**Kick-off memo: four-head benchtop glue dispenser**

Small assembly shops, and college labs that build in batches, still run glue beads by hand. They've asked for a programmable machine that glues four equal parts at once, each with the same path. We'll sell it from the catalogue at a middle price: cost matters, but the machine has to outlast several product changes. Plan for 300 a year.

**The work**
- Each needle covers 300 x 300 mm, with 100 mm of vertical travel.
- Needle spacing can be set anywhere from 60 to 70 mm.
- The glue line lies 20 to 90 mm above the work table.
- Speed is 300 mm/s in plan and 200 mm/s vertically, with paths repeating within 0.05 mm.
- The table carries 5 kg of fixture and parts. The head takes 2 kg beyond its own weight.
- Duty is one shift a day, up to 1,500 cycles.

**What it must fit**
- Glue comes in standard 30 cc Luer-lock barrels of 26 mm outside diameter. Drips between shots must be held back.
- Customers have shop air at up to 0.6 MPa and 220 V single-phase mains. Allow 300 W.
- Our hand-held teaching pendant has a nine-pin serial plug. Customers also want four spare inputs and four spare outputs.
- It stands on a 750 mm deep bench, takes at most 750 mm of its width, and passes under a shelf at 700 mm.
- Two people lift it into place, so 55 kg is the limit.

**Safety**
- Electrics follow IEC 60204-1. The emergency stop cuts the drives and the glue pressure, needs a separate reset, and must not let the head fall.

**Shop and suppliers**
We have the usual machine builder's network: turning, printing, foundries, sheet metal, moulders, welding, sawing, milling, extruders, platers, spring makers and electronics assemblers, besides catalogue parts.

# The design

## What four needles ask for

At 70 mm spacing the outer needles stand 210 mm apart, so the head sweeps far wider than its 300 mm stroke. I assume full speed within 0.1 s, which is 3 m/s² in plan and 2 m/s² vertically. The heaviest cases are a loaded table, a loaded head at the end of its cross travel, and a loaded head when power fails.

## Which parts move

| Choice | Alternative | Why it loses |
|---|---|---|
| Table moves in Y under a fixed bridge | Bridge moves over a fixed table | About 18 kg moves, against 6.5 kg for the loaded table (estimates). Both feet need guiding and driving. |
| Bridge on two columns | Arm on one column | With 78 N at 397 mm, one such column tilts 0.42 mrad. That is 0.17 mm at the needle, and it changes along X. |
| One head carries four barrels | Four vertical slides | A slide of this type is 96 mm wide and can't stand at 60 mm spacing. |
| Toothed belts | Ball screws, 10 mm lead | 300 mm/s needs 1,800 rpm, where a stepper has lost much of its torque. |

The head hangs in front of the columns. Its 282 mm bar can then sweep 582 mm while the columns stand only 460 mm apart. Work that runs back between them can't be wider than that.

The table top lies 188 mm above the bench, and the needle tips travel from 10 to 110 mm above it. The lower end of the Z body clears the table by 108 mm, or about 106 mm under its screw heads, so 90 mm work passes beneath.

## One drive, used three times

Each axis has a 57 mm stepper, a 20-tooth 3 mm-pitch pulley, a 15 mm belt and two 12 mm profile rails with four blocks. One turn moves 60 mm, so 300 mm/s is 300 rpm. The motors stand square to the travel, which keeps the axes short. At 6,400 microsteps a turn, one step is 0.0094 mm.

The motor's 1.2 N m gives 126 N at the pulley's 9.55 mm radius. I count on 80 N when running. Masses are estimates, and 10 N is allowed for friction.

| Axis | Moving mass | Force needed | Available |
|---|---|---|---|
| Y | 6.5 kg | 6.5 x 3 + 10 = 30 N | 80 N |
| X | 7.9 kg | 7.9 x 3 + 10 = 34 N | 80 N |
| Z | 3.9 kg | 31 + 3.9 x 2 + 10 = 49 N | 80 N |

The 31 N in Z is the loaded head's 38 N less the balance spring's 7 N at the top. The spring pulls 18 N at mid-stroke and only relieves the motor. A power-off brake of 0.8 N m holds 84 N at the belt, twice the loaded head, without the spring.

The X and Y blocks span 94.7 mm. With 300 mm of travel that makes 394.7 mm, hence 400 mm rails. The overhanging head and Z module load each X block with about 80 N (78 N x 110 mm / 54 mm / 2), against catalogue ratings in kilonewtons.

## Frame

The beam is a closed box, 100 mm high, with 10 mm top and bottom walls. Its second moment is about 4 x 10⁶ mm⁴, so 78 N at mid-span bends it by less than 0.001 mm. Its rear chamber holds the X motor and the cables.

Columns and beam weigh about 7 kg in aluminium. In steel they would weigh about 14 kg more and break the 55 kg limit.

## Head and glue

The bar has two long slots. A holder's tongue runs in the upper one, and its two screws clamp through the lower. Spacing runs from 53 mm, where the air caps meet, to about 77 mm, where the outer tongues reach the slot ends.

At 0.6 MPa the air pushes on a barrel's cap with 250 N (23 mm bore), so the caps hook under the barrel's flange. One regulator and one 3/2 valve serve all four barrels through three Y fittings. An ejector on the valve's exhaust draws the weak vacuum that holds drips back. A check valve beside it lets each shot's air out.

## Pieces at 300 machines a year

| Pieces | Material | Process and what it asks |
|---|---|---|
| Sides, columns, beam, fascia, axis bodies, carriages, axis covers, motor housing | 6063-T6 | Extrusion, then sawing and milling. Constant sections; seats, pockets, openings and holes are cut afterwards. |
| Cross members, table, tool plate, bar, holders, clamps, Z caps, air box feet | 6061-T6 | Sawn or milled from bar and plate |
| Tie plate, end caps, column caps, Y end plates | 6061-T6 | Laser-cut; most are then drilled |
| Air box, hatches, sensor flags | 5052-H32 | Laser-cut, bent where needed |
| Deck strip, deck covers, holder nuts | Stainless 304 | Laser-cut; covers bent |
| Floor, rear panel | Galvanised DX51D | Laser-cut, tapped |
| Idler spacers and washers | 11SMnPb30 | Turned |
| Balance spring | Spring steel, 1.4 mm wire | Coiled closed, with 6 N initial tension |
| Controller board | FR4 | Two layers |

Fifteen extruded pieces need thirteen profiles, since left and right sides share one, as do the columns. The beam alone uses 156 m a year. Aluminium is anodised.

Bought parts include motors, rails, belts, idlers, drag chain, barrels, valves, drivers, a 350 W supply and switches.

## Cables, air and the stop

Electrics sit on the floor plate. Cables pass through 22 mm holes in the sides, climb the hollow columns and enter the beam. A drag chain with 15 x 30 mm inside takes two cables and the air tube to the Z module.

The stop's first contact feeds the drive relay, the brake and the air valve. Opening it cuts the drives, holds the head and vents the barrels. The second contact removes the drivers' step signals, in case the relay welds. Only the reset button pulls the relay in again. But releasing the stop feeds the brake and the valve at once, and only the board's outputs then keep them off. Both feeds must move behind the relay's holding pole.

## Assembly and service

1. Join sides and cross members on dowels. Add the tie plate, the floor with its electrics, the fascia and the rear panel.
2. Lay in the deck strip and screw down the Y module. Tension its belt, then fit saddle, cover and table.
3. Build the beam on the bench. Bolt on the left column, slide the beam into its pocket, then slide on the right column. Fit the X cover.
4. Add the Z module, chain and air box. Plug in the cables, close hatches and deck, and fit the head.

The deck covers slide out to the rear, so the electrics can be reached with the axes in place. This takes over 500 mm of free room behind, so on a bench against a wall the machine must first be turned. The X motor leaves through the beam's right hatch.

## Check against the brief

| Target | Verdict |
|---|---|
| 300 x 300 x 100 mm for each needle | Strokes met; field missed by the outer needles. At 70 mm spacing they reach 255 mm from the middle, the work between the columns only 230 mm. The columns must stand over 510 mm apart |
| Spacing 60 to 70 mm | Met, 53 to 77 mm |
| Glue line 20 to 90 mm above the table | Met, 10 to 110 mm |
| 300 and 200 mm/s; 5 and 2 kg | Met by calculation, 49 N of 80 N at worst |
| Repeat within 0.05 mm | To be tested |
| 1,500 cycles a day | To be tested, the spring's hooks first |
| Several product changes | Table has M3 threads and dowel holes for new fixtures, the tool plate spare M4 threads; wear to be tested |
| 750 x 750 x 700 mm | Met: about 627 wide with the head at its right end, 645 deep with the air tube, 618 high |
| 55 kg | Met, 48 kg |
| 30 cc barrels, 0.6 MPa air | Met; 26.4 mm bore for the 26 mm barrel, regulator covers 0.05 to 0.7 MPa |
| Drips held back | To be tested with thin glues |
| 220 V, 300 W | To be tested at full motion |
| Pendant; four inputs and four outputs | Met, nine-pin and 15-pin sockets |
| IEC 60204-1 and stop | Circuit provided, but brake and valve must come under the reset; then to be tested |
| Middle price | Not costed; thirteen dies weigh on it, and quotes are needed before release |

Weak spots:
- The motors have no encoders, so a lost step shows only at the next homing.
- One valve feeds all four barrels, so their shots can't be trimmed singly.
- The table is 148 mm wide, so a four-part fixture overhangs it.
- A holder's tongue has 0.05 mm of play over 35 mm, about 0.13 mm at the needle tip. Its screws lock in whatever lean is left when they are tightened, so spacing must be set at the tips.
- The floor's dowel slots can leave the base up to 0.85 mrad out of square, or 0.26 mm over 300 mm. Taught paths absorb this for one needle only: across the outer two, 210 mm apart, 0.18 mm remains. Paths copied between machines don't absorb it at all. The base must be squared on a gauge before its screws are tightened.
- Slots beside the axis covers stay open to dust.

design.py (build123d, millimetres) builds the pieces and their assembly, and ends with product, the parts list, where each made piece names the folder of its shop programs. Its other words: bodies: what moves as one, the first standing still; joins: how the copies of a body hold; joints: a tree, each at 0 in the pose drawn; loops: pins that close a linkage; couples: gears, screws, belts and cables; springs: their two ends; cables: drawn only; order: each copy with the way it comes from, and how far; show: about six seconds of the product at work; carries: the load of its use; yearly: how many are made in a year; spec: the ratings, loads, sizes and flows of such a product; drives: what moves each axis; tools: tool points with their payload. Part 1 of 4:

FILE: design.py
"""Four-head benchtop glue dispenser: a fixed bridge (X, Z) over a moving table (Y), 300 x 300 x 100."""
import math
from functools import cache

from build123d import *


RIGHT, LEFT, BACK, FRONT, UP, DOWN = (1, 0, 0), (-1, 0, 0), (0, 1, 0), (0, -1, 0), (0, 0, 1), (0, 0, -1)
STANDING, HANGING = (Align.CENTER, Align.CENTER, Align.MIN), (Align.CENTER, Align.CENTER, Align.MAX)
BOTH = (-1, 1)

# Metric screws
PITCH = {3: 0.5, 4: 0.7, 5: 0.8, 6: 1}
TAP_DRILL = {3: 2.5, 4: 3.3, 5: 4.2, 6: 5}
CLEARANCE = {3: 3.4, 4: 4.5, 5: 5.5, 6: 6.6}
COUNTERBORE = {3: 6, 4: 8, 5: 10, 6: 11}
COUNTERSINK = 2.24  # head diameter over thread diameter, ISO 10642
CLINCH_HOLE = 4.2  # self-clinching nuts and standoffs M3
LEAD_IN, SEAM = 0.5, 0.3
DOWEL_D, DOWEL_L, DOWEL_IN, LONG_DOWEL_L, LONG_DOWEL_IN = 6, 12, 7, 16, 8.5  # ISO 2338, and how deep they are pressed in
DOWEL_PRESS, DOWEL_SLIP, DOWEL_ROOM = DOWEL_D - 0.02, DOWEL_D + 0.04, DOWEL_L - DOWEL_IN + 0.5

# Base; heights count from its underside
FOOT_H = 25
BASE_W, BASE_D, BASE_H = 460, 580, 118
FASCIA_D, FASCIA_WALL, FASCIA_SLOPE, CREASE_Y, NOSE = 50, 3, 40, 32, 16
NOSE_FOOT, COVE_H = 55, 48
END_CAP_T, TIE_T, DECK_T, FLOOR_T, REAR_T = 4, 10, 3, 4, 3
SIDE_W, SIDE_L = 30, BASE_D - FASCIA_D - REAR_T
SIDE_SLOTS, TOP_SLOT, SLOT_W, SLOT_LIP, SLOT_ROOM, SLOT_DEPTH = (22, 102), 16, 8, 3, 13, 11
SHELF_W, SHELF_H, LEDGE_W, LEDGE_T, REBATE = 22, 95, 28, 10, 3
INNER_W = BASE_W - 2 * SIDE_W
FASCIA_L = BASE_W - 2 * END_CAP_T
CROSS_W, CROSS_H, CROSS_Y = 40, BASE_H - DECK_T - SHELF_H, (155, 310, 465)
CROSS_BOLT_X, CROSS_BOLT_Y, CROSS_BOLT_SUNK = 189, 11, 9
SIDE_END_X, SIDE_END_H = 194, (FLOOR_T + LEDGE_T / 2, SHELF_H - LEDGE_T / 2)
LEDGE_X, FLOOR_SCREW_Y, FOOT_Y, FLOOR_FRONT = 182, (68, 220, 390, 560), (105, 515), 10
FASCIA_PORTS = ((32, 112.5), (-10.5, 68.5), (5, 5))
TIE_PORTS = ((45.5, 92), (45.5, 30))
CABLE_HOLE_D, CABLE_HOLE_Y, CABLE_HOLE_H, GROMMET_WALL, FINGER_SAFE = 22, 515, 62, 1.5, 11.5
FLOOR_DOWEL_Y, TIE_WINDOW_X, TIE_WINDOW_W, TIE_WINDOWS = (150, 470), 95, 170, {-1: (12, 100), 1: (40, 100)}
FLOOR_DOWEL_SLOT = (8, DOWEL_D + 0.25)  # length and width
DECK_W, DECK_PLAY = 86, 0.5  # the fixed strip under the Y body, and the covers' room beside and under these two
COVER_X = (DECK_W / 2 + DECK_PLAY, INNER_W / 2 + REBATE - SEAM)
COVER_FLANGE, COVER_SCREWS, COVER_SCREW_H = 22, 100, 102.5

# Controls
BUTTON_X, STOP_X, BUTTON_DOWN, BUTTON_D = (0, 81, 162), 121.5, 31, 22
BUTTON_HOLE, KEY_NOTCH_D, KEY_NOTCH_R = 22.3, 4, 11.4  # IEC 60947-5-1
MAINS_AT, MAINS_HOLE, WINDOW_CORNER, WINDOW_DEPTH = (162, 21), (30, 22), 2, 5
PENDANT_AT, DE9, DA15 = (-162, 21.5), (17, 25), (25.2, 33.3)  # D-sub shells E and A, IEC 60807-3: width, pitch of the posts
D_SUB_H, D_SUB_FLANGE, D_SUB_WALL, D_SUB_POCKET = 6, 1, 1.2, (40, 18, 5.5)  # the fascia is thinned from behind to that wall
INLET_AT, INLET_HOLE, INLET_SCREWS = (130, 72), (28, 32), 37  # IEC 60320 C14 with fuse
FAN_AT, FAN_SIZE, FAN_T, FAN_SCREWS, IO_AT = (68, 65), 60, 15, 50, (-100, 75)

# Electrics on the floor plate
SUPPLY_AT, SUPPLY_SIZE, SUPPLY_SCREWS = (107, 355), (115, 215, 30), (50, 150)
DRIVER_X, DRIVER_Y, DRIVER_SIZE, DRIVER_SCREWS = -125, {"X": 365, "Y": 495, "Z": 235}, (76, 118, 34), 111
FILTER_AT, RELAY_AT, EAR_SCREWS, EAR_T = (130, 510), (125, 170), 60, 4
FLOOR_STUDS, DECK_STUD, REAR_STUD, FASCIA_EARTH = ((75, 535), (45, 520), (-110, 70)), (30, 410), (15, 25), (-110, 32, 104)
TIE_EARTH_H, MAINS_WAY = 30, (MAINS_AT[0], MAINS_AT[1] + 1.5)
STUD_D, STUD_L, WASHER_T = 4, 12, 0.8  # self-clinching earth studs
BOARD_AT, BOARD_SIZE, BOARD_T, STANDOFF_H = (-3, 130), (160, 100), 1.6, 10
BOARD_SCREWS, BOARD_HOLE_D = [(x, s * y) for x, y in ((-75, 45), (0, 33), (75, 45)) for s in BOTH], 3.2
BOARD_PLUGS = {"X driver": (-73, 26), "Y driver": (-73, 10), "Z driver": (-73, -6), "pendant": (-73, -26),
               "X home": (-58, 44), "Y home": (-45, 44), "Z home": (-32, 44), "valve": (-20, 44), "spare": (2, 44),
               "fan": (22, 44), "relay": (38, 44), "supply": (58, 44), "brake": (72, -22),
               "start": (-20, -44), "reset": (5, -44), "stop": (28, -44), "shot": (50, -44)}

# Bridge
COLUMN_W, COLUMN_D, COLUMN_Y = 35, 112, 510
COLUMN_INNER, COLUMN_OUTER, COLUMN_WALL, COLUMN_WEB = 6, 5, 4, -14
COLUMN_BOLT_Y, COLUMN_BOLT_WAY, RELIEF_D = (478.5, 548.5), 12.5, 6
COLUMN_DOWEL_Y, COLUMN_DOWEL_H, POCKET_LEAD, MOTOR_KEY_WAY, SENSOR_KEY_WAY = (466, 554), 8, 0.8, 11, 13
COLUMN_CAP_T, COLUMN_CAP_X, COLUMN_CAP_Y = 3, 244, (468, 551)
BEAM_Z, BEAM_H = 445, 100
BEAM_WALL, BEAM_PLAY, BEAM_CHANNEL = 10, 0.8, 41.3
HATCH_X, HATCH_WINDOW, HATCH_SIZE, HATCH_SCREWS, HATCH_T, HATCH_CORNER = 190, (64, 62), (76, 88), (60, 74), 1.5, 6
BEAM_L, BEAM_TOP = BASE_W + 2 * (COLUMN_W - COLUMN_OUTER), BEAM_Z + BEAM_H / 2
COLUMN_L, COLUMN_FRONT = BEAM_TOP - FOOT_H, COLUMN_Y - COLUMN_D / 2
BEAM_PORTS = ((468, 44.7), (498, 44), (522, 44.7), (557, 44))  # y, and height from the beam's middle
BEAM_RISER, BEAM_RISER_D, BEAM_OUTLET, BEAM_OUTLET_SIZE = (246, 542), 20, (-226, 528), (26, 18)
JUNCTION_Y, JUNCTION_SCREWS, JUNCTION_W, JUNCTION_H, JUNCTION_EAR, JUNCTION_PLUG = 10, 28, 18, 17, 3.5, (8, 27)  # behind the left hatch
X_COVER_L, X_COVER_H, X_COVER_T, X_COVER_CROWN, X_COVER_BOW, X_COVER_SCREWS = 524, 80, 3.2, 439.5, 5, (257.5, 15)

# The drive that all three axes share
# Each axis has a frame of its own: x along the travel toward the motor, z up from the rails' seat, origin at mid-stroke.
STROKE = {"X": 300, "Y": 300, "Z": 100}
POSE = {"X": -12, "Y": -150, "Z": 0}
AXIS_WALL, SHOULDER_H, SEAT_W = 5, 1, 66
X_SEAT_Y, Y_MIDDLE, Z_SEAT_Y, Z_MIDDLE = 479, 305, 432, 397
AXIS = {"X": Plane((0, X_SEAT_Y, BEAM_Z), RIGHT, FRONT),
        "Y": Plane((0, Y_MIDDLE, FOOT_H + BASE_H + AXIS_WALL), BACK, UP),
        "Z": Plane((POSE["X"], Z_SEAT_Y, Z_MIDDLE), UP, FRONT)}
RAIL_W, RAIL_H, RAIL_PITCH, RAIL_SEAT = 12, 8, 25, 3.5  # MGN12
BLOCK_SIZE, BLOCK_H, BLOCK_SCREWS = (34.7, 27), 13, (15, 20)  # MGN12C
RAIL_Y = (SEAT_W - RAIL_W) / 2
RAIL_L = {"X": 400, "Y": 400, "Z": 180}
BLOCK_X = {"X": 30, "Y": 30, "Z": 18}
CARRIAGE_L = {"X": 96, "Y": 100, "Z": 62}
CARRIAGE_TOP, BLOCK_SCREW_SEAT, TUNNEL_W, TUNNEL_H = 24, 20, 26.4, 19
MOTOR_X = {"X": 229, "Y": 229, "Z": 171}
IDLER_X = {"X": -224, "Y": -224, "Z": -81}
MOTOR_SIZE, MOTOR_L, MOTOR_SCREWS, MOTOR_PILOT, MOTOR_SHAFT, MOTOR_LEAD = 57, 56, 47.14, 38.1, 8, 18  # NEMA 23
BRAKE_D, BRAKE_L, BRAKE_LEAD, SOCKET_DEPTH = 50, 30, (-8, 8), 4
PILOT_SLOT, TENSION = 38.3, 3
PULLEY_TEETH, BELT_PITCH, PULLEY_D, FLANGE_D = 20, 3, 18.3, 23  # HTD 3M
BELT_W, BELT_T, BELT_Z, HUB_Z = 15, 1.2, 3, -0.75
BELT_Y = (PULLEY_D + BELT_T) / 2
BEARING_BORE, BEARING_D, BEARING_W = 5, 13, 4  # 695
SPACER_D, SPACER_BORE, SPACER_L, IDLER_WASHER_T = 7.5, 5.1, 9, 1.5
BEARING_Z = (IDLER_WASHER_T, IDLER_WASHER_T + BEARING_W + SPACER_L)
CLAMP_L, CLAMP_Y, CLAMP_Z, CLAMP_SCREWS, CLAMP_SLOT_W, TOOTH_D = 48, (-13, 3), 1, (7.5, -3), 1.4, 1.8
CLAMP_X = {"X": 0, "Y": 0, "Z": 17}
HOME_END = {"X": -1, "Y": -1, "Z": 1}
SENSOR_X = {"X": -229, "Y": -229, "Z": 111}
SENSOR_Y, SENSOR_SCREWS, SENSOR_LEAD, SENSOR_WAY, SENSOR_SOCKET = 19, (13, 3.5), 3, 12, 9
FLAG_T, FLAG_L, FLAG_SCREWS, PLATE_MIDDLE = 1, 36, (25, 31), (BLOCK_H + CARRIAGE_TOP) / 2
BUFFER_D, BUFFER_H, BUFFER_STUD, BUFFER_AT, OVERRUN = 12, 10, 6, (28, 21), 3
POST_Y, POST_H, POST_CORE, POST_STUD, POST_COLLAR, POST_SEAT, SLEEVE_D, SLEEVE_H = 35, 22, 6, 4.5, (10, 2), 11, 12, 8.5
BODY_SCREW_Y = 15

# Y module and table, in the frame of Y
Y_BODY_X, Y_BODY_W, Y_BODY_H, Y_BODY_WALL = (-254, 262), 100, 9.5, 8.5
Y_COVER_W, Y_COVER_TOP, Y_COVER_SKIRT, Y_COVER_T, Y_END_T = 120, 27, 14, 2, 3
Y_BODY_PORT, Y_COVER_PORT = (45.5, 5.5), (56, 23)
Y_BODY_DOWELS, Y_DOWEL_SLOT = [(y - Y_MIDDLE, 0, 0) for y in CROSS_Y[::2]], (8, DOWEL_SLIP)  # front and rear; the rear one's slot
TABLE_L, TABLE_W, TABLE_T, TABLE_Z, TABLE_GRID, TABLE_CORNER = 200, 148, 10, 30, 40, 3
TABLE_SCREWS, TABLE_DOWELS, CHEEK_T, CHEEK_FOOT = (60, 133), (135, 60), 12, 5

# Z module and head, in the frame of Z
Z_BODY_X, Z_BODY_W, Z_BODY_H, Z_BODY_WALL, Z_GROOVES = (-94, 213), 96, 37, 6.7, (5, 11, 17)
Z_TOP_T, Z_BOTTOM_T, Z_CAP_SCREW_Y, Z_CAP_SCREW_Z = 8, 7, 44, (8, 29)
Z_COVER_W, Z_COVER_BACK, Z_COVER_EDGE, Z_COVER_CROWN, Z_COVER_SCREW_Y = 80, 54.5, 56.5, 61, 15
HOUSING_L, HOUSING_D, HOUSING_REAR, HOUSING_LIP, HOUSING_PORT = 85, 60, 3.5, 8, -17
HOUSING_SCREW_X, HOUSING_SCREW_Y = (138, 201), 37
TAIL_W, TAIL_L, TAIL_T = 42, 56, 3
ARM_Y, ARM_T, DOWEL_X = 46.75, 10.5, 37
ARM_Z = X_SEAT_Y - Z_SEAT_Y - AXIS_WALL
SLIDER_W, SLIDER_H = 110, 65
SLIDER_FOOT, SLIDER_WEB = 40, (22, 33.7)
SLIDER_NOTCH = (48, 26, 6)  # length, width and corner radius
TOOL_X, TOOL_T, TOOL_SCREW_Y, TOOL_SCREW_PITCH = (-97.5, 102.5), 10, 47, 35
TOOL_GRID, TOOL_GRID_X, PLATE_CORNER = (20, 38), -38, 1
BAR_L, BAR_H, BAR_T, BAR_X, BAR_SCREWS = 282, 52, 10, -66, 40
BAR_SLOT_L, BAR_SLOT_W, BAR_SLOT_PITCH = 272, 6, 15
BAR_CHANNEL_W, BAR_CHANNEL_DEPTH, NUT_SIZE = 9, 4.5, (34, 8.5, 3)
TOOL_DOWEL_Y, BAR_DOWEL, TONGUE_W, TONGUE_H = 48, (46, 19), BAR_SLOT_W - 0.05, 3
SPRING_D, SPRING_WIRE, SPRING_COILS, SPRING_FREE, ANCHOR_EYE = 16, 1.4, 59, 110, 8  # 18 N at mid-stroke
SPRING_INITIAL_TENSION = 6  # N, wound into its closed coils
SPRING_L = Z_BODY_X[1] - POSE["Z"] - CARRIAGE_L["Z"] / 2 - 2 * ANCHOR_EYE

# Syringes; the holder's origin lies on the needle line, level with the bar's top
HEADS, NEEDLE_PITCH, NEEDLE_OFFSET = 4, 74, 23
HOLDER_W, HOLDER_H, HOLDER_T, COLLAR_H, COLLAR_FRONT, COLLAR_CORNER = 35, 81, 7, 10, 20, 5
NOSE_W, NOSE_H, NOSE_FRONT, NOSE_CORNER, COLLAR_BORE, NOSE_BORE = 20, 9, 12, 4, 26.4, 11.7  # the nose takes Luer lock collars to 11.5
HOLDER_SCREW_X, HOLDER_SCREW_Z, HOLDER_SCREW_SUNK = 12, -(BAR_H + BAR_SLOT_PITCH) / 2, 3.5
TONGUE_Z = HOLDER_SCREW_Z + BAR_SLOT_PITCH
BARREL_D, BARREL_BORE, BARREL_L, LUER_D, HUB_D, NEEDLE_L, CAP_H = 26, 23, 114, 10, 6.5, 37, 25  # 30 cc, Luer lock
PISTON_Z, PISTON_STROKE, PISTON_RINGS, ORING_Z = 83, 68, (0.5, 12), -4.5
TUBE_D, CAP_SOCKET, Y_FITTING_L, Y_FITTING_SPREAD, Y_FITTING_DIP = 5, 8, 39, 14, 20
Y_FITTINGS = ((-68, 471, 599.5), (-67, 382, 579.5), (-74, 391, 554))  # the last hangs 6 further left, clear of the rising tool plate

# Drag chain, 15 x 30 inside
LINK_PITCH, LINK_W, LINK_H, LINK_BEND, LINK_PLAY, LINK_SLOP = 26.7, 42, 20, 30, 2, 0.3
LINKS, LYING_LINKS, BEND_PIN = 20, 8, 11
CHAIN_X, CHAIN_Y, CHAIN_Z = -184.5, 531, BEAM_TOP + LINK_H / 2 + 0.3
CHAIN_SCREW_Y, FIXED_END_SCREW_X, MOVING_END_SCREW_X, FIXED_END_L, MOVING_END_L = 8, -203, -11, 27, 45

# Air box; its origin lies under the middle of the front panel
BOX_AT, BOX_T, BOX_W, BOX_D, BOX_H = (-303.5, 447, 142), 1.5, 57, 150, 182
TRAY_X, TRAY_D, TRAY_WALL, TRAY_KERB, TRAY_LIP = (-32.5, 38.5), 161, 183, 35, 10
LID_OVERHANG, LID_LIP, LID_SKIRT, LID_SCREW_Y, LID_SCREW_Z = 4, 8, 14, 13.5, 173.5
GAUGE_Z, SUCK_BACK_Z, REGULATOR_AT, VALVE_SWITCH_AT = 133.5, 84, (-11, 37), (14.5, 36.5)
GAUGE_NECK, SUCK_BACK_NECK, REGULATOR_NECK, BULKHEAD_NECK, VALVE_SWITCH_HOLE = 36, 18, 12, 12, (19, 13)
BOX_FOOT_SIZE, BOX_FOOT_SCREWS, BOX_SCREW_Z = (24, 10, 20), 14, 15
BOX_STAY_Z = 158
AIR_IN_AT, AIR_OUT_AT = (-11, 108), (4, 148)
VALVE_AT, EJECTOR_AT, VALVE_SCREWS = (100, 30), (47, 12), 24  # on the shell's side wall, screwed from behind the tray's kerb
EXHAUST_AT, CHECK_VALVE_Z, CHECK_VALVE_L = (24, 87, 50), 101, 34
TRAY_SCREWS, BOX_CABLE_AT, BOX_CABLE_D = [(y, z) for y in (28, 108) for z in (48, 160)], (68, 70), 10


# ---------------------------------------------------------------- features

def at(point, out=UP):
    return Plane(origin=point, z_dir=out).location


def grid(x_pitch, y_pitch, x=0, y=0, z=0):
    """The four corners of a hole pattern."""
    return [(x + i * x_pitch / 2, y + j * y_pitch / 2, z) for i in BOTH for j in BOTH]


def outline(corners, radius=0.0):
    """A face through corners (a, b) or (a, b, radius)."""
    radii = [c[2] if len(c) > 2 else radius for c in corners]
    with BuildSketch() as face:
        Polygon(*[c[:2] for c in corners], align=None)
        for r in sorted(set(radii) - {0}, reverse=True):
            spots = [c[:2] for c, own in zip(corners, radii) if own == r]
            fillet([v for v in face.vertices() if any(math.dist((v.X, v.Y), s) < 1e-4 for s in spots)], r)
    return face.sketch


def mirrored(half):
    """The corners of a symmetric outline, from those of its right half."""
    return [*half, *[(-c[0], *c[1:]) for c in reversed(half)]]


def block(xs, ys, zs, mode=Mode.ADD):
    with Locations((min(xs), min(ys), min(zs))):
        Box(*(abs(b - a) for a, b in (xs, ys, zs)), align=(Align.MIN,) * 3, mode=mode)


def turned(*corners, mode=Mode.ADD):
    """A ring or round through corners (radius, z)."""
    revolve(Plane.XZ * outline(corners), Axis.Z, mode=mode)


def posts(points, out, d, height):
    with Locations(*[at(p, out) for p in points]):
        Cylinder(d / 2, height, align=STANDING)


def drilled(points, out, d, depth):
    """Holes from the face that looks along out."""
    with Locations(*[at(p, out) for p in points]):
        Cylinder(d / 2, depth, align=HANGING, mode=Mode.SUBTRACT)


def tapped(points, out, m, depth, blind=True):
    drilled(points, out, m, depth)
    if blind:
        drilled(points, out, TAP_DRILL[m], depth + 2.5 * PITCH[m])


def counterbored(points, out, m, depth, sunk):
    drilled(points, out, CLEARANCE[m], depth)
    drilled(points, out, COUNTERBORE[m], sunk)


def countersunk(points, out, m, depth, rise=0.0):
    """rise: how far the cone runs on above the screw's head, in a curved face."""
    drilled(points, out, CLEARANCE[m], depth)
    top, bottom = COUNTERSINK * m / 2 + rise, CLEARANCE[m] / 2
    with Locations(*[at(Vector(p) + Vector(out) * rise, out) for p in points]):
        Cone(bottom, top, top - bottom, align=HANGING, mode=Mode.SUBTRACT)


def lead_in(points, out, d):
    with Locations(*[at(p, out) for p in points]):
        Cone(d / 2, d / 2 + LEAD_IN, LEAD_IN, align=HANGING, mode=Mode.SUBTRACT)


def reamed(points, out, d, depth):
    """Dowel holes, with a lead-in."""
    drilled(points, out, d, depth)
    lead_in(points, out, d)


def slotted(points, out, along, length, width, depth, radius=None):
    """Slots or, with a corner radius, windows."""
    with BuildSketch(*[Plane(p, along, out) for p in points]) as slots:
        if radius:
            RectangleRounded(length, width, radius)
        else:
            SlotOverall(length, width)
    extrude(slots.sketch, -depth, mode=Mode.SUBTRACT)


def fluted(radius, count, d, z0, z1):
    """Round grooves along z, their middles on a circle of that radius."""
    with BuildSketch(Plane.XY.offset(z0)) as grooves:
        with PolarLocations(radius, count):
            Circle(d / 2)
    extrude(grooves.sketch, z1 - z0, mode=Mode.SUBTRACT)


def d_shell(width, grow=0.0):
    half, high = width / 2 + grow, 4.1 + grow
    return outline(mirrored([(half - 1.1, -high), (half + 0.4, high)]), 2.5)


def d_sub_outline(shell):
    """The standard cut-out, 11.4 high, which the plug's shell enters."""
    return d_shell(shell[0], 1.6)


def d_sub_posts(face, shell):
    return [face.from_local_coords((s * shell[1] / 2, 0, 0)) for s in BOTH]


def folded(base, size, t, flanges):
    """Sheet on the plane base, size outside, with flanges {(x, y) side: (length, height)} bent up at a radius of t."""
    x, y = ([s * (size[i] / 2 - 2 * t * ((s * (1 - i), s * i) in flanges)) for s in BOTH] for i in (0, 1))
    extrude(base * outline([(x[0], y[0]), (x[1], y[0]), (x[1], y[1]), (x[0], y[1])]), t)
    for (i, j), (length, height) in flanges.items():
        out = base.x_dir * i + base.y_dir * j
        edge = Plane(base.from_local_coords((i * size[0] / 2, j * size[1] / 2, 0)), out, out.cross(base.z_dir))
        leg = outline([(-3 * t, 0), (0, 0, 2 * t), (0, height), (-t, height), (-t, t, t), (-3 * t, t)])
        extrude(edge * leg, length / 2, both=True)


# ---------------------------------------------------------------- base

SLOPE = math.radians(FASCIA_SLOPE)
SLOPE_OUT = (0, -math.sin(SLOPE), math.cos(SLOPE))


def on_slope(x):
    return Plane((x, CREASE_Y - BUTTON_DOWN * math.cos(SLOPE), BASE_H - BUTTON_DOWN * math.sin(SLOPE)), RIGHT, SLOPE_OUT)


def on_front(x, h):
    return Plane((x, 0, h), RIGHT, FRONT)


def on_rear(x, h, y=REAR_T):
    return Plane((x, y, h), LEFT, BACK)


def t_slot(depth):
    """Corners (along the face, into the metal) of an 8 mm T-slot."""
    half = [(SLOT_W / 2, 0), (SLOT_W / 2, SLOT_LIP), (SLOT_ROOM / 2, SLOT_LIP), (SLOT_ROOM / 2, depth)]
    return mirrored(half)


def side_section():
    """The right side; x counts from its outer face."""
    inner, ledge = -SIDE_W, FLOOR_T + LEDGE_T
    slots = [(-deep, h + along) for h in SIDE_SLOTS for along, deep in reversed(t_slot(SLOT_DEPTH))]
    top = [(along - TOP_SLOT, BASE_H - deep) for along, deep in t_slot(7)]
    with BuildSketch() as section:
        add(outline([(0, 0, 1), *slots, (0, BASE_H, 1), *top, (inner + REBATE, BASE_H), (inner + REBATE, BASE_H - DECK_T, 0),
                     (inner, BASE_H - DECK_T), (inner, SHELF_H, 0), (inner - SHELF_W, SHELF_H), (inner - SHELF_W, SHELF_H - LEDGE_T),
                     (inner, SHELF_H - LEDGE_T, 2), (inner, ledge, 2), (inner - LEDGE_W, ledge), (inner - LEDGE_W, FLOOR_T),
                     (inner, FLOOR_T, 0), (inner, 0)], 0.5))
        add(outline([(-16, 6), (-16, 34), (-5, 34), (-5, 90), (-16, 90), (-16, 106), (-25, 106), (-25, 6)], 2), mode=Mode.SUBTRACT)
    return section.sketch


@cache
def make_right_side():
    def x(from_middle):
        return from_middle - BASE_W / 2

    with BuildPart() as side:
        extrude(Plane.XZ * side_section(), -SIDE_L)
        tapped([(x(CROSS_BOLT_X), y + s * CROSS_BOLT_Y - FASCIA_D, SHELF_H) for y in CROSS_Y for s in BOTH], UP, 6, LEDGE_T, blind=False)
        tapped([(x(LEDGE_X), y - FASCIA_D, FLOOR_T) for y in FLOOR_SCREW_Y], DOWN, 4, LEDGE_T, blind=False)
        tapped([(x(LEDGE_X), y - FASCIA_D, FLOOR_T) for y in FOOT_Y], DOWN, 6, LEDGE_T, blind=False)
        for y, out in ((0, FRONT), (SIDE_L, BACK)):
            tapped([(x(SIDE_END_X), y, h) for h in SIDE_END_H], out, 5, 11.5)
        drilled([(0, CABLE_HOLE_Y - FASCIA_D, CABLE_HOLE_H)], RIGHT, CABLE_HOLE_D, SIDE_W)
        reamed([(x(CROSS_BOLT_X), y - FASCIA_D, SHELF_H) for y in CROSS_Y], UP, DOWEL_PRESS, LEDGE_T)
        reamed([(x(LEDGE_X), y - FASCIA_D, FLOOR_T) for y in FLOOR_DOWEL_Y], DOWN, DOWEL_PRESS, LEDGE_T)
        reamed([(0, y - FASCIA_D, COLUMN_DOWEL_H) for y in COLUMN_DOWEL_Y], RIGHT, DOWEL_PRESS, DOWEL_IN + 1)
    return side.part


@cache
def make_left_side():
    right = make_right_side()
    with BuildPart() as side:
        mirror(right, Plane.YZ)
    return side.part


@cache
def make_cross_member():
    with BuildPart() as bar:
        Box(INNER_W - 1, CROSS_W, CROSS_H, align=STANDING)
        counterbored(grid(2 * CROSS_BOLT_X, 2 * CROSS_BOLT_Y, z=CROSS_H), UP, 6, CROSS_H, CROSS_BOLT_SUNK)
        tapped([(s * BODY_SCREW_Y, 0, CROSS_H) for s in BOTH], UP, 5, 13.5)
        drilled([(s * CROSS_BOLT_X, 0, CROSS_H) for s in BOTH], UP, DOWEL_SLIP, CROSS_H)
        reamed([(0, 0, CROSS_H)], UP, DOWEL_PRESS, LONG_DOWEL_IN + 1)
    return bar.part


@cache
def make_tie_plate():
    with BuildPart() as plate:
        block((-FASCIA_L / 2, FASCIA_L / 2), (-TIE_T, 0), (FLOOR_T, BASE_H - FASCIA_WALL - SEAM))
        for s, (low, high) in TIE_WINDOWS.items():
            slotted([(s * TIE_WINDOW_X, 0, (low + high) / 2)], BACK, RIGHT, TIE_WINDOW_W, high - low, TIE_T, 8)
        slotted([(MAINS_WAY[0], 0, MAINS_WAY[1])], BACK, RIGHT, *BEAM_OUTLET_SIZE, TIE_T)  # for the mains cores' grommet
        tapped([(0, 0, TIE_EARTH_H)], BACK, 4, TIE_T, blind=False)
        drilled([(s * SIDE_END_X, 0, h) for s in BOTH for h in SIDE_END_H], BACK, CLEARANCE[5], TIE_T)
        for s in BOTH:
            tapped([(s * FASCIA_L / 2, y - FASCIA_D, h) for y, h in TIE_PORTS], (s, 0, 0), 3, 9)
    return plate.part


def fascia_line():
    """Corners (y, height) of the fascia's face, from the top down."""
    nose_top = BASE_H - (CREASE_Y + NOSE) * math.tan(SLOPE)
    return [(FASCIA_D - SEAM, BASE_H), (CREASE_Y, BASE_H, 4), (-NOSE, nose_top, 10), (-NOSE, NOSE_FOOT, 7), (0, COVE_H, 5), (0, 0)]


def fascia_section():
    def under_slope(y):
        return y, BASE_H - (CREASE_Y - y) * math.tan(SLOPE) - FASCIA_WALL / math.cos(SLOPE)

    w, boss = FASCIA_WALL, FASCIA_EARTH[2]
    inside = [(9, 0), (9, 9), (w, 9, 2), (w, COVE_H + 2, 8), (w - NOSE, NOSE_FOOT + 2, 4), (w - NOSE, 64, 2), (-6.5, 64, 2), (*under_slope(-6.5), 2),
              (*under_slope(25), 1), (27, boss, 1), (37, boss, 1), (37, BASE_H - w, 2), (FASCIA_D - SEAM, BASE_H - w)]  # with three screw bosses
    return outline(fascia_line() + inside, 0.5)


KEY_NOTCH, PENDANT_POCKET = on_slope(STOP_X).from_local_coords((0, KEY_NOTCH_R, 0)), (PENDANT_AT[0], FASCIA_WALL, PENDANT_AT[1])


@cache
def make_fascia():
    with BuildPart() as fascia:
        extrude(Plane.YZ * fascia_section(), FASCIA_L / 2, both=True)
        drilled([on_slope(x).origin for x in (*BUTTON_X, STOP_X)], SLOPE_OUT, BUTTON_HOLE, FASCIA_WALL)
        slotted([on_front(*MAINS_AT).origin], FRONT, RIGHT, *MAINS_HOLE, WINDOW_DEPTH, WINDOW_CORNER)
        drilled([KEY_NOTCH], SLOPE_OUT, KEY_NOTCH_D, FASCIA_WALL)  # keeps the stop switch from turning
        extrude(on_front(*PENDANT_AT) * d_sub_outline(DE9), -FASCIA_WALL, mode=Mode.SUBTRACT)
        drilled(d_sub_posts(on_front(*PENDANT_AT), DE9), FRONT, CLEARANCE[3], FASCIA_WALL)
        slotted([PENDANT_POCKET], BACK, RIGHT, *D_SUB_POCKET[:2], FASCIA_WALL - D_SUB_WALL, D_SUB_POCKET[2])
        tapped([FASCIA_EARTH], DOWN, 4, 8.5)
        for s in BOTH:
            tapped([(s * FASCIA_L / 2, y, h) for y, h in FASCIA_PORTS], (s, 0, 0), 3, 9)
    return fascia.part


@cache
def make_right_end_cap():
    with BuildPart() as cap:
        extrude(Plane.YZ * outline([*fascia_line(), (FASCIA_D - SEAM, 0)], 0.5), END_CAP_T)
        countersunk([(END_CAP_T, y, h) for y, h in FASCIA_PORTS + TIE_PORTS], RIGHT, 3, END_CAP_T)
    return cap.part


@cache
def make_left_end_cap():
    right = make_right_end_cap()
    with BuildPart() as cap:
        mirror(right, Plane.YZ)
    return cap.part


@cache
def make_deck():
    """The strip under the Y body; its origin is the middle of its front edge, underneath."""
    def y(along):
        return Y_MIDDLE + along - FASCIA_D

    with BuildPart() as deck:
        block((-DECK_W / 2, DECK_W / 2), (SEAM, SIDE_L - SEAM), (0, DECK_T))
        slotted([(0, y(MOTOR_X["Y"]), DECK_T)], UP, BACK, MOTOR_SIZE + TENSION + 2, MOTOR_SIZE + 2, DECK_T, 4)
        drilled([(s * BODY_SCREW_Y, cross - FASCIA_D, DECK_T) for s in BOTH for cross in CROSS_Y], UP, CLEARANCE[5], DECK_T)
        drilled([(0, cross - FASCIA_D, DECK_T) for cross in CROSS_Y[::2]], UP, CLEARANCE[DOWEL_D], DECK_T)
        slotted([(SENSOR_Y, y(SENSOR_X["Y"] - SENSOR_SCREWS[0] / 2), DECK_T)], UP, BACK, 20, 14, DECK_T, 3)
        drilled([(0, y(IDLER_X["Y"]), DECK_T)], UP, 8, DECK_T)
        drilled([(DECK_STUD[0], DECK_STUD[1] - FASCIA_D, DECK_T)], UP, STUD_D, DECK_T)
    return deck.part


COVER_Y, COVER_W = (FASCIA_D + SEAM, BASE_D + DECK_T), COVER_X[1] - COVER_X[0]
COVER_SHEET = (Plane((0, sum(COVER_Y) / 2, BASE_H), RIGHT, DOWN), (COVER_W, COVER_Y[1] - COVER_Y[0]), DECK_T, {(0, -1): (COVER_W, COVER_FLANGE)})
COVER_SCREW_X = [s * sum(COVER_X) / 2 + k * COVER_SCREWS / 2 for s in BOTH for k in BOTH]


@cache
def make_deck_cover():
    """One each side of the Y body, under whose edge it slides out to the rear and bares the electrics."""
    with BuildPart() as cover:
        folded(*COVER_SHEET)  # its flange lies on the rear panel
        drilled([(s * COVER_SCREWS / 2, COVER_Y[1], COVER_SCREW_H) for s in BOTH], BACK, CLEARANCE[4], DECK_T)
    return cover.part


SUPPLY_HOLES = grid(*SUPPLY_SCREWS, *SUPPLY_AT)
BOARD_HOLES = [(BOARD_AT[0] + x, BOARD_AT[1] + y, 0) for x, y in BOARD_SCREWS]
LEDGE_HOLES = [(s * LEDGE_X, y, 0) for s in BOTH for y in FLOOR_SCREW_Y]
FOOT_HOLES = [(s * LEDGE_X, y, 0) for s in BOTH for y in FOOT_Y]
GEAR_HOLES = [*[(DRIVER_X, y + s * DRIVER_SCREWS / 2, 0) for y in DRIVER_Y.values() for s in BOTH],
              *[(x + s * EAR_SCREWS / 2, y, 0) for x, y in (FILTER_AT, RELAY_AT) for s in BOTH]]


@cache
def make_floor():
    with BuildPart() as floor:
        half, ears = INNER_W / 2 - SEAM, FASCIA_L / 2 - 0.5
        extrude(outline(mirrored([(ears, FLOOR_FRONT), (ears, FASCIA_D - 0.5), (half, FASCIA_D - 0.5, 0), (half, BASE_D - REAR_T - 0.5)]), 2), FLOOR_T)
        drilled(LEDGE_HOLES + SUPPLY_HOLES, DOWN, CLEARANCE[4], FLOOR_T)
        drilled(FOOT_HOLES, DOWN, CLEARANCE[6], FLOOR_T)
        tapped(GEAR_HOLES, DOWN, 4, FLOOR_T, blind=False)
        # The left side's dowels locate the floor in a hole and a slot; the right side's, in two slots across, hold the base square
        reamed([(-LEDGE_X, FLOOR_DOWEL_Y[0], FLOOR_T)], UP, DOWEL_SLIP, FLOOR_T)
        slotted([(-LEDGE_X, FLOOR_DOWEL_Y[1], FLOOR_T)], UP, BACK, *FLOOR_DOWEL_SLOT, FLOOR_T)
        slotted([(LEDGE_X, y, FLOOR_T) for y in FLOOR_DOWEL_Y], UP, RIGHT, *FLOOR_DOWEL_SLOT, FLOOR_T)
        drilled(BOARD_HOLES, DOWN, CLINCH_HOLE, FLOOR_T)
        drilled([(*p, 0) for p in FLOOR_STUDS], DOWN, STUD_D, FLOOR_T)
        slotted([(x, 215, 0) for x in range(-50, 91, 14)], DOWN, BACK, 44, 5, FLOOR_T)  # cooling air
    return floor.part


@cache
def make_rear_panel():
    with BuildPart() as panel:
        edge, sill = COVER_X[1] + SEAM, BASE_H - 2 * DECK_T - SEAM  # the deck covers pass over it
        notch = [(edge, BASE_H), (edge, sill), (DECK_W / 2, sill), (DECK_W / 2, BASE_H)]
        extrude(Plane.XZ * outline(mirrored([(BASE_W / 2, 0), (BASE_W / 2, BASE_H), *notch]), 1), -REAR_T)
        tapped([(x, REAR_T, COVER_SCREW_H) for x in COVER_SCREW_X], BACK, 4, REAR_T, blind=False)
        drilled([(s * SIDE_END_X, REAR_T, h) for s in BOTH for h in SIDE_END_H], BACK, CLEARANCE[5], REAR_T)
        slotted([on_rear(*INLET_AT).origin], BACK, RIGHT, *INLET_HOLE, REAR_T, WINDOW_CORNER)
        tapped([(INLET_AT[0] + s * INLET_SCREWS / 2, REAR_T, INLET_AT[1]) for s in BOTH], BACK, 3, REAR_T, blind=False)
        drilled([(x, REAR_T, h) for x, h, _ in grid(FAN_SCREWS, FAN_SCREWS, *FAN_AT)], BACK, CLEARANCE[4], REAR_T)
        for row, length in enumerate((32, 46, 54, 56, 54, 46, 32)):
            slotted([(FAN_AT[0], REAR_T, FAN_AT[1] + 7.5 * (row - 3))], BACK, RIGHT, length, 4.5, REAR_T)
        extrude(on_rear(*IO_AT) * d_sub_outline(DA15), -REAR_T, mode=Mode.SUBTRACT)
        tapped(d_sub_posts(on_rear(*IO_AT), DA15), BACK, 3, REAR_T, blind=False)
        drilled([on_rear(*REAR_STUD).origin], BACK, STUD_D, REAR_T)
    return panel.part


@cache
def make_controller_board():
    with BuildPart() as board:
        Box(*BOARD_SIZE, BOARD_T, align=STANDING)
        drilled([(x, y, 0) for x, y in BOARD_SCREWS], DOWN, BOARD_HOLE_D, BOARD_T)
    return board.part


# ---------------------------------------------------------------- bridge

def groove(x, y, along, into, width=1.6, depth=0.6):
    """Corners of a decorative V in a profile's face."""
    return [(x + along[0] * s * width / 2 + into[0] * deep, y + along[1] * s * width / 2 + into[1] * deep, 0) for s, deep in ((-1, 0), (0, depth), (1, 0))]


def column_section():
    """The right column; x counts from its inner face, y from its middle."""
    half, room = COLUMN_D / 2, COLUMN_D / 2 - COLUMN_WALL
    x0, x1 = COLUMN_INNER, COLUMN_W - COLUMN_OUTER
    web = (COLUMN_WEB - COLUMN_WALL / 2, COLUMN_WEB + COLUMN_WALL / 2)
    with BuildSketch() as section:
        add(outline([(0, -half, 1), (COLUMN_W, -half, 3), *groove(COLUMN_W, 28, (0, 1), (-1, 0), 3, 0.8), (COLUMN_W, half, 3), (0, half, 1),
                     *groove(0, 33, (0, -1), (1, 0), 2.5, 1), *groove(0, -37, (0, -1), (1, 0), 2.5, 1)]))
        add(outline([(x0, -room), (x1, -room), (x1, web[0], 2), (x0, web[0], 2)], 0.4), mode=Mode.SUBTRACT)
        add(outline([(x0, web[1], 2), (x1, web[1], 2), (x1, room), (x0, room)], 0.4), mode=Mode.SUBTRACT)
    return section.sketch


@cache
def column_body():
    """What both columns share, as the right one has it."""
    room, seat = COLUMN_D / 2 - COLUMN_WALL, COLUMN_L - BEAM_H
    bolts = [(y - COLUMN_Y, h) for y in COLUMN_BOLT_Y for h in SIDE_SLOTS]
    with BuildPart() as column:
        extrude(column_section(), COLUMN_L)
        block((0, COLUMN_INNER + 1), (-room, room), (seat, COLUMN_L), Mode.SUBTRACT)  # the beam's pocket
        block((0, COLUMN_W - COLUMN_OUTER), (1 - room, room - 1), (seat, COLUMN_L), Mode.SUBTRACT)
        drilled([(0, s * (room - RELIEF_D / 2), seat) for s in BOTH], LEFT, RELIEF_D, COLUMN_INNER + 1)
        with BuildSketch(Plane.YZ) as mouth:
            with Locations((0, COLUMN_L)):
                RectangleRounded(2 * (room + POCKET_LEAD), 2 * (BEAM_H + POCKET_LEAD), 1 + POCKET_LEAD)
        extrude(mouth.sketch, POCKET_LEAD, taper=45, mode=Mode.SUBTRACT)
        reamed([(0, y - COLUMN_Y, COLUMN_DOWEL_H) for y in COLUMN_DOWEL_Y], LEFT, DOWEL_SLIP, COLUMN_INNER)
        drilled([(0, y, h) for y, h in bolts], LEFT, CLEARANCE[6], COLUMN_INNER)
        drilled([(COLUMN_W, y, h) for y, h in bolts], RIGHT, COLUMN_BOLT_WAY, COLUMN_OUTER)
        drilled([(0, CABLE_HOLE_Y - COLUMN_Y, CABLE_HOLE_H)], LEFT, CABLE_HOLE_D, COLUMN_INNER)
        countersunk([(COLUMN_W, y - COLUMN_Y, BEAM_Z - FOOT_H + s * v) for y, v in BEAM_PORTS for s in BOTH], RIGHT, 4, COLUMN_OUTER)
        tapped([(X_COVER_SCREWS[0] - BASE_W / 2, -COLUMN_D / 2, BEAM_Z - FOOT_H + s * X_COVER_SCREWS[1]) for s in BOTH], FRONT, 3, COLUMN_WALL, blind=False)
    return column.part


def behind_x_cover(x, up):
    """The point of a column's front face that lies before a screw in the beam."""
    return x - math.copysign(BASE_W / 2, x), -COLUMN_D / 2, BEAM_Z - FOOT_H + up


@cache
def make_right_column():
    body = column_body()
    with BuildPart() as column:
        add(body)
        drilled([behind_x_cover(x, y) for x, y, _ in motor_screws("X")[2:]], FRONT, MOTOR_KEY_WAY, COLUMN_WALL)  # to tension X's belt
    return column.part


@cache
def make_left_column():
    def under_box(y, z):
        return -COLUMN_W, BOX_AT[1] + y - COLUMN_Y, BOX_AT[2] + z - FOOT_H

    body = column_body()
    with BuildPart() as column:
        mirror(body, Plane.YZ)
        drilled([behind_x_cover(SENSOR_X["X"] - SENSOR_SCREWS[0], -SENSOR_Y)], FRONT, SENSOR_KEY_WAY, COLUMN_WALL)  # to change X's sensor
        tapped([under_box(*p) for p in TRAY_SCREWS], LEFT, 4, COLUMN_OUTER, blind=False)
        drilled([under_box(*BOX_CABLE_AT)], LEFT, BOX_CABLE_D, COLUMN_OUTER)
    return column.part


@cache
def make_right_column_cap():
    half = COLUMN_D / 2
    with BuildPart() as cap:
        extrude(outline([(0, -half, 1), (COLUMN_W, -half, 3), (COLUMN_W, half, 3), (0, half, 1)]), COLUMN_CAP_T)
        countersunk([(COLUMN_CAP_X - BASE_W / 2, y - COLUMN_Y, COLUMN_CAP_T) for y in COLUMN_CAP_Y], UP, 3, COLUMN_CAP_T)
    return cap.part


@cache
def make_left_column_cap():
    right = make_right_column_cap()
    with BuildPart() as cap:
        mirror(right, Plane.YZ)
        slotted([(BEAM_OUTLET[0] + BASE_W / 2, BEAM_OUTLET[1] - COLUMN_Y, COLUMN_CAP_T)], UP, RIGHT, *BEAM_OUTLET_SIZE, COLUMN_CAP_T)
    return cap.part


def rail_holes(length):
    count = round((length - 5) / RAIL_PITCH)
    return [RAIL_PITCH * (k - (count - 1) / 2) for k in range(count)]


def rail_screws(axis, z=0):
    """Every second hole of each rail, counted from its ends."""
    holes = [x for x in rail_holes(RAIL_L[axis]) if x < 0][::2]
    return [(i * x, j * RAIL_Y, z) for x in holes for i in BOTH for j in BOTH]


def motor_screws(axis):
    return grid(MOTOR_SCREWS, MOTOR_SCREWS, MOTOR_X[axis])


def sensor_place(axis):
    return Pos(SENSOR_X[axis], HOME_END[axis] * SENSOR_Y) * Rot(0, 0, 90 - 90 * HOME_END[axis])


def sensor_screws(axis, z=0):
    return [(SENSOR_X[axis] + HOME_END[axis] * SENSOR_SCREWS[0], HOME_END[axis] * SENSOR_Y + s * SENSOR_SCREWS[1], z) for s in BOTH]


def sensor_lead(axis, z=0):
    return SENSOR_X[axis] + HOME_END[axis] * SENSOR_LEAD, HOME_END[axis] * SENSOR_Y, z

def post_seats(axis):
    """X's and Y's posts meet the carriage's ends; Z's stands inside the belt and meets the clamp on the slider."""
    beyond = STROKE[axis] / 2 + OVERRUN + SLEEVE_D / 2
    if axis == "Z":
        return [(CLAMP_X[axis] + CLAMP_L / 2 + beyond, 0, 0)]
    return [(s * (CARRIAGE_L[axis] / 2 + beyond), POST_Y, 0) for s in BOTH]


def post_spot_faces(axis):
    return [(x, y, SHOULDER_H) for x, y, _ in post_seats(axis) if y]


def rail_seat():
    """Corners of a body's floor, with the shoulder that the rail is set against."""
    return [(SEAT_W / 2, SHOULDER_H, 0), (SEAT_W / 2, 0, 0)]


def pilot_slot(axis):
    """Its middle and length; X's runs on to the hatch, through which that motor comes out."""
    inward = MOTOR_X[axis] - HATCH_X if axis == "X" else 0
    return (MOTOR_X[axis] - inward / 2, 0, 0), PILOT_SLOT + TENSION + inward


def drive_seats(axis):
    """Holes in a body's floor for rails, motor, idler, sensor and stop posts."""
    middle, length = pilot_slot(axis)
    tapped(rail_screws(axis) + sensor_screws(axis), UP, 3, AXIS_WALL, blind=False)
    for point in post_spot_faces(axis):
        drilled([point], UP, POST_SEAT, SHOULDER_H)
    tapped(post_seats(axis), UP, 6, AXIS_WALL, blind=False)
    tapped([(IDLER_X[axis], 0, 0)], UP, 5, AXIS_WALL, blind=False)
    drilled([sensor_lead(axis)], UP, SENSOR_WAY, AXIS_WALL)
    slotted(motor_screws(axis), UP, RIGHT, CLEARANCE[4] + TENSION, CLEARANCE[4], AXIS_WALL)
    slotted([middle], UP, RIGHT, length, PILOT_SLOT, AXIS_WALL)


BEAM_FRONT, BEAM_REAR = (X_SEAT_Y - COLUMN_Y + s * (COLUMN_D / 2 - COLUMN_WALL - BEAM_PLAY) for s in (1, -1))
BEAM_REAR_WALL = AXIS_WALL - BEAM_PLAY


def beam_section():
    half = BEAM_H / 2
    lines = [c for y in (534, 514, 494) for c in groove(half, X_SEAT_Y - y, (0, 1), (-1, 0))]
    lip = [(half, BEAM_FRONT), (half - 5, BEAM_FRONT), (BEAM_CHANNEL, BEAM_FRONT - 5), (BEAM_CHANNEL, SHOULDER_H), *rail_seat()]
    with BuildSketch() as section:
        add(outline(mirrored([(half, BEAM_REAR), *lines, *lip]), 0.5))
        chamber = [(half - BEAM_WALL, z) for z in (BEAM_REAR + BEAM_REAR_WALL, -AXIS_WALL)]  # for the motor and the cables
        add(outline(mirrored(chamber), 2), mode=Mode.SUBTRACT)
    return section.sketch


CHAIN_SCREWS = [(FIXED_END_SCREW_X, CHAIN_Y + s * CHAIN_SCREW_Y) for s in BOTH]
HATCH_MIDDLES = [(s * HATCH_X, 0, BEAM_REAR) for s in BOTH]
JUNCTION_HOLES = [(s * JUNCTION_SCREWS / 2 - HATCH_X, JUNCTION_Y, 0) for s in BOTH]


@cache
def make_beam():
    half = BEAM_H / 2
    with BuildPart() as beam:
        extrude(Plane.YZ * beam_section(), BEAM_L / 2, both=True)
        drive_seats("X")
        for s in BOTH:
            tapped([(s * BEAM_L / 2, k * v, X_SEAT_Y - y) for y, v in BEAM_PORTS for k in BOTH], (s, 0, 0), 4, 8.5)
        tapped([(s * COLUMN_CAP_X, half, X_SEAT_Y - y) for y in COLUMN_CAP_Y for s in BOTH], BACK, 3, 6)
        tapped([(x, half, X_SEAT_Y - y) for x, y in CHAIN_SCREWS], BACK, 3, 6.5)
        drilled([(s * BEAM_RISER[0], -half, X_SEAT_Y - BEAM_RISER[1]) for s in BOTH], FRONT, BEAM_RISER_D, BEAM_WALL)
        slotted([(BEAM_OUTLET[0], half, X_SEAT_Y - BEAM_OUTLET[1])], BACK, RIGHT, *BEAM_OUTLET_SIZE, BEAM_WALL)
        slotted(HATCH_MIDDLES, DOWN, RIGHT, *HATCH_WINDOW, BEAM_REAR_WALL, HATCH_CORNER)
        tapped([p for middle in HATCH_MIDDLES for p in grid(*HATCH_SCREWS, *middle)], DOWN, 3, BEAM_REAR_WALL, blind=False)
        tapped(JUNCTION_HOLES, UP, 3, AXIS_WALL, blind=False)
    return beam.part


@cache
def make_motor_hatch():
    with BuildPart() as hatch:
        with BuildSketch():
            RectangleRounded(*HATCH_SIZE, HATCH_CORNER)
        extrude(amount=HATCH_T)
        drilled(grid(*HATCH_SCREWS), DOWN, CLEARANCE[3], HATCH_T)
    return hatch.part


def x_cover_section():
    half, crown, rib = X_COVER_H / 2, X_SEAT_Y - X_COVER_CROWN, X_COVER_SCREWS[1]
    edge, foot = crown - X_COVER_BOW, X_SEAT_Y - COLUMN_FRONT
    with BuildSketch() as section:
        with BuildLine():
            ThreePointArc((-half, edge), (0, crown), (half, edge))
            Line((half, edge), (half, edge - X_COVER_T))
            ThreePointArc((half, edge - X_COVER_T), (0, crown - X_COVER_T), (-half, edge - X_COVER_T))
            Line((-half, edge - X_COVER_T), (-half, edge))
        make_face()
        with Locations((-rib, foot), (rib, foot)):
            Rectangle(6.4, crown - 2 - foot, align=(Align.CENTER, Align.MIN))
        fillet(section.vertices(), 0.5)
    return section.sketch


X_COVER_HOLES = grid(2 * X_COVER_SCREWS[0], 2 * X_COVER_SCREWS[1], z=X_SEAT_Y - X_COVER_CROWN - 1.1)


@cache
def make_x_cover():
    with BuildPart() as cover:
        extrude(Plane.YZ * x_cover_section(), X_COVER_L / 2, both=True)
        countersunk(X_COVER_HOLES, UP, 3, 15, rise=1)
    return cover.part


# ---------------------------------------------------------------- carriages, each about its middle, and drive parts

def block_places(axis):
    return grid(2 * BLOCK_X[axis], 2 * RAIL_Y)


def block_screws(axis, z):
    return [p for x, y, _ in block_places(axis) for p in grid(*BLOCK_SCREWS, x, y, z)]


def clamp_screws(axis):
    return [(CLAMP_X[axis] + s * CLAMP_SCREWS[0], CLAMP_SCREWS[1], CARRIAGE_TOP) for s in BOTH]


def flag_screws(axis, proud=0):
    end = HOME_END[axis]
    return [(end * (CARRIAGE_L[axis] / 2 + proud), end * y, PLATE_MIDDLE) for y in FLAG_SCREWS]


def tunnel():
    """Corners of a carriage's underside, round the belt."""
    return [(TUNNEL_W / 2, TUNNEL_H, 0.2), (TUNNEL_W / 2, BLOCK_H)]


def carriage_holes(axis, top=CARRIAGE_TOP):
    counterbored(block_screws(axis, top), UP, 3, top - BLOCK_H, top - BLOCK_SCREW_SEAT)
    countersunk(clamp_screws(axis), UP, 3, CARRIAGE_TOP - TUNNEL_H)
    tapped(flag_screws(axis), (HOME_END[axis], 0, 0), 3, 6)


def x_carriage_section():
    """Its two arms reach round the cover's edges to the Z body."""
    inner, outer = ARM_Y - ARM_T / 2, ARM_Y + ARM_T / 2
    rib_way = [(y, CARRIAGE_TOP - deep, 0.3) for y, deep in ((21, 0), (21, 1), (10, 1), (10, 0))]  # under the cover's ribs
    return outline(mirrored([*tunnel(), (40.3, BLOCK_H), (40.3, 16.8), (44.5, 22), (47, 22), (outer, 27), (outer, ARM_Z), (inner, ARM_Z),
                             (inner, 29.5), (36, CARRIAGE_TOP), *rib_way]), 0.5)


ARM_SCREWS = grid(2 * BODY_SCREW_Y, 2 * ARM_Y, z=ARM_Z)
ARM_DOWELS = [(s * DOWEL_X, s * ARM_Y, ARM_Z) for s in BOTH]


def x_to_z(point):
    """A point on the X carriage, in the frame of Z."""
    return tuple(AXIS["Z"].to_local_coords(AXIS["X"].from_local_coords(Vector(point) + Vector(POSE["X"], 0, 0))))


@cache
def make_x_carriage():
    with BuildPart() as carriage:
        extrude(Plane.YZ * x_carriage_section(), CARRIAGE_L["X"] / 2, both=True)
        carriage_holes("X", top=30)
        tapped(ARM_SCREWS, UP, 5, 12.3)
        reamed(ARM_DOWELS, UP, DOWEL_PRESS, DOWEL_IN + 1)
    return carriage.part


def y_saddle_section():
    """Its wings dip under the cover's skirts and rise as the table's cheeks."""
    outer = TABLE_W / 2
    inner = outer - CHEEK_T
    return outline(mirrored([*tunnel(), (46, BLOCK_H), (54, CHEEK_FOOT), (outer, CHEEK_FOOT), (outer, TABLE_Z), (inner, TABLE_Z), (inner, 12.5, 1),
                             (56.5, 12.5, 1), (46.5, CARRIAGE_TOP)]), 0.5)


SADDLE_DOWELS = [(0, s * (TABLE_W - CHEEK_T) / 2, TABLE_Z) for s in BOTH]


@cache
def make_y_saddle():
    with BuildPart() as saddle:
        extrude(Plane.YZ * y_saddle_section(), CARRIAGE_L["Y"] / 2, both=True)
        carriage_holes("Y")
        tapped(grid(*TABLE_SCREWS, z=TABLE_Z), UP, 5, 9)
        reamed(SADDLE_DOWELS, UP, DOWEL_PRESS, DOWEL_IN + 1)
    return saddle.part


def z_slider_section():
    """Its wings pass between the body and the cover, and its cheeks carry the tool plate."""
    outer, inner, wing = SLIDER_W / 2, Z_COVER_W / 2 + 1.5, (Z_BODY_H + 3, Z_BODY_H + 13)
    foot = [(SLIDER_FOOT, BLOCK_H), (SLIDER_FOOT, BLOCK_SCREW_SEAT, 0), (SLIDER_WEB[1], BLOCK_SCREW_SEAT, 0.2), (SLIDER_WEB[1], wing[0], 0.2)]
    return outline(mirrored([*tunnel(), *foot, (outer, wing[0]), (outer, SLIDER_H), (inner, SLIDER_H), (inner, wing[1]),
                             (SLIDER_WEB[0], wing[1], 2), (SLIDER_WEB[0], CARRIAGE_TOP)]), 0.5)


TOOL_SCREWS = grid(TOOL_SCREW_PITCH, 2 * TOOL_SCREW_Y, z=SLIDER_H)
SLIDER_DOWELS = [(0, s * TOOL_DOWEL_Y, SLIDER_H) for s in BOTH]
LOWER_ANCHOR, UPPER_ANCHOR = (CARRIAGE_L["Z"] / 2, -RAIL_Y, PLATE_MIDDLE), (Z_BODY_X[1], -RAIL_Y, PLATE_MIDDLE)


@cache
def make_z_slider():
    end = CARRIAGE_L["Z"] / 2
    with BuildPart() as slider:
        extrude(Plane.YZ * z_slider_section(), end, both=True)
        carriage_holes("Z", top=Z_BODY_H + 14)
        slotted([(-end, 0, CARRIAGE_TOP)], UP, RIGHT, *SLIDER_NOTCH[:2], CARRIAGE_TOP - TUNNEL_H, SLIDER_NOTCH[2])  # clears the idler
        tapped(TOOL_SCREWS, UP, 5, 9)
        reamed(SLIDER_DOWELS, UP, DOWEL_PRESS, DOWEL_IN + 1)
        tapped([LOWER_ANCHOR], RIGHT, 4, 9.5)
    return slider.part


CLAMP_TEETH = [(BELT_PITCH * (k - 7.5), BELT_T / 2 - BELT_Y + 0.3, TUNNEL_H) for k in range(16)]
CLAMP_SLOT = TUNNEL_H - BELT_Z


@cache
def make_belt_clamp():
    """Both ends of the belt go edgewise into its toothed slot, which the carriage then closes."""
    with BuildPart() as clamp:
        block((-CLAMP_L / 2, CLAMP_L / 2), CLAMP_Y, (CLAMP_Z, TUNNEL_H))
        drilled(CLAMP_TEETH, UP, TOOTH_D, CLAMP_SLOT)
        block((-CLAMP_L / 2, CLAMP_L / 2), (-PULLEY_D / 2 - CLAMP_SLOT_W, -PULLEY_D / 2), (BELT_Z, TUNNEL_H), Mode.SUBTRACT)
        tapped([(s * CLAMP_SCREWS[0], CLAMP_SCREWS[1], TUNNEL_H) for s in BOTH], UP, 3, 6)
    return clamp.part


@cache
def make_idler_spacer():
    with BuildPart() as spacer:
        Cylinder(SPACER_D / 2, SPACER_L, align=STANDING)
        drilled([(0, 0, 0)], DOWN, SPACER_BORE, SPACER_L)
    return spacer.part


@cache
def make_idler_washer():
    """It bears on a bearing's inner ring only."""
    with BuildPart() as washer:
        Cylinder(SPACER_D / 2, IDLER_WASHER_T, align=STANDING)
        drilled([(0, 0, 0)], DOWN, SPACER_BORE, IDLER_WASHER_T)
    return washer.part


FLAG_SHEET = (Plane((9, SENSOR_Y - FLAG_T / 2, PLATE_MIDDLE), RIGHT, BACK), (18, 9), FLAG_T, {(-1, 0): (9, 16.5)})
FLAG_BLADE = ((8, FLAG_L), (7, PLATE_MIDDLE))


@cache
def make_home_flag():
    with BuildPart() as flag:
        folded(*FLAG_SHEET)
        block(FLAG_BLADE[0], (SENSOR_Y - FLAG_T / 2, SENSOR_Y + FLAG_T / 2), FLAG_BLADE[1])
        drilled([(0, y, PLATE_MIDDLE) for y in FLAG_SCREWS], LEFT, CLEARANCE[3], FLAG_T)
    return flag.part


@cache
def make_balance_spring():
    with BuildPart() as spring:
        Cylinder(SPRING_D / 2, SPRING_L, align=STANDING)
        drilled([(0, 0, 0)], DOWN, SPRING_D - 2 * SPRING_WIRE, SPRING_L)
    return spring.part


# ---------------------------------------------------------------- Y module and table

def y_body_section():
    half = Y_BODY_W / 2
    inner = half - Y_BODY_WALL
    sole = [(DECK_W / 2 - 1, -AXIS_WALL), (DECK_W / 2, DECK_PLAY - AXIS_WALL), (half, DECK_PLAY - AXIS_WALL)]  # the deck covers slide under its edges
    side = [*sole, (half, -3), (half - 1.5, -3), (half - 1.5, -0.5), (half, -0.5), (half, Y_BODY_H - 2.5)]
    return outline(mirrored([*side, (half - 2.5, Y_BODY_H), (inner, Y_BODY_H), (inner, SHOULDER_H), *rail_seat()]), 0.5)


Y_BODY_SCREWS = [(y - Y_MIDDLE, s * BODY_SCREW_Y, 0) for y in CROSS_Y for s in BOTH]
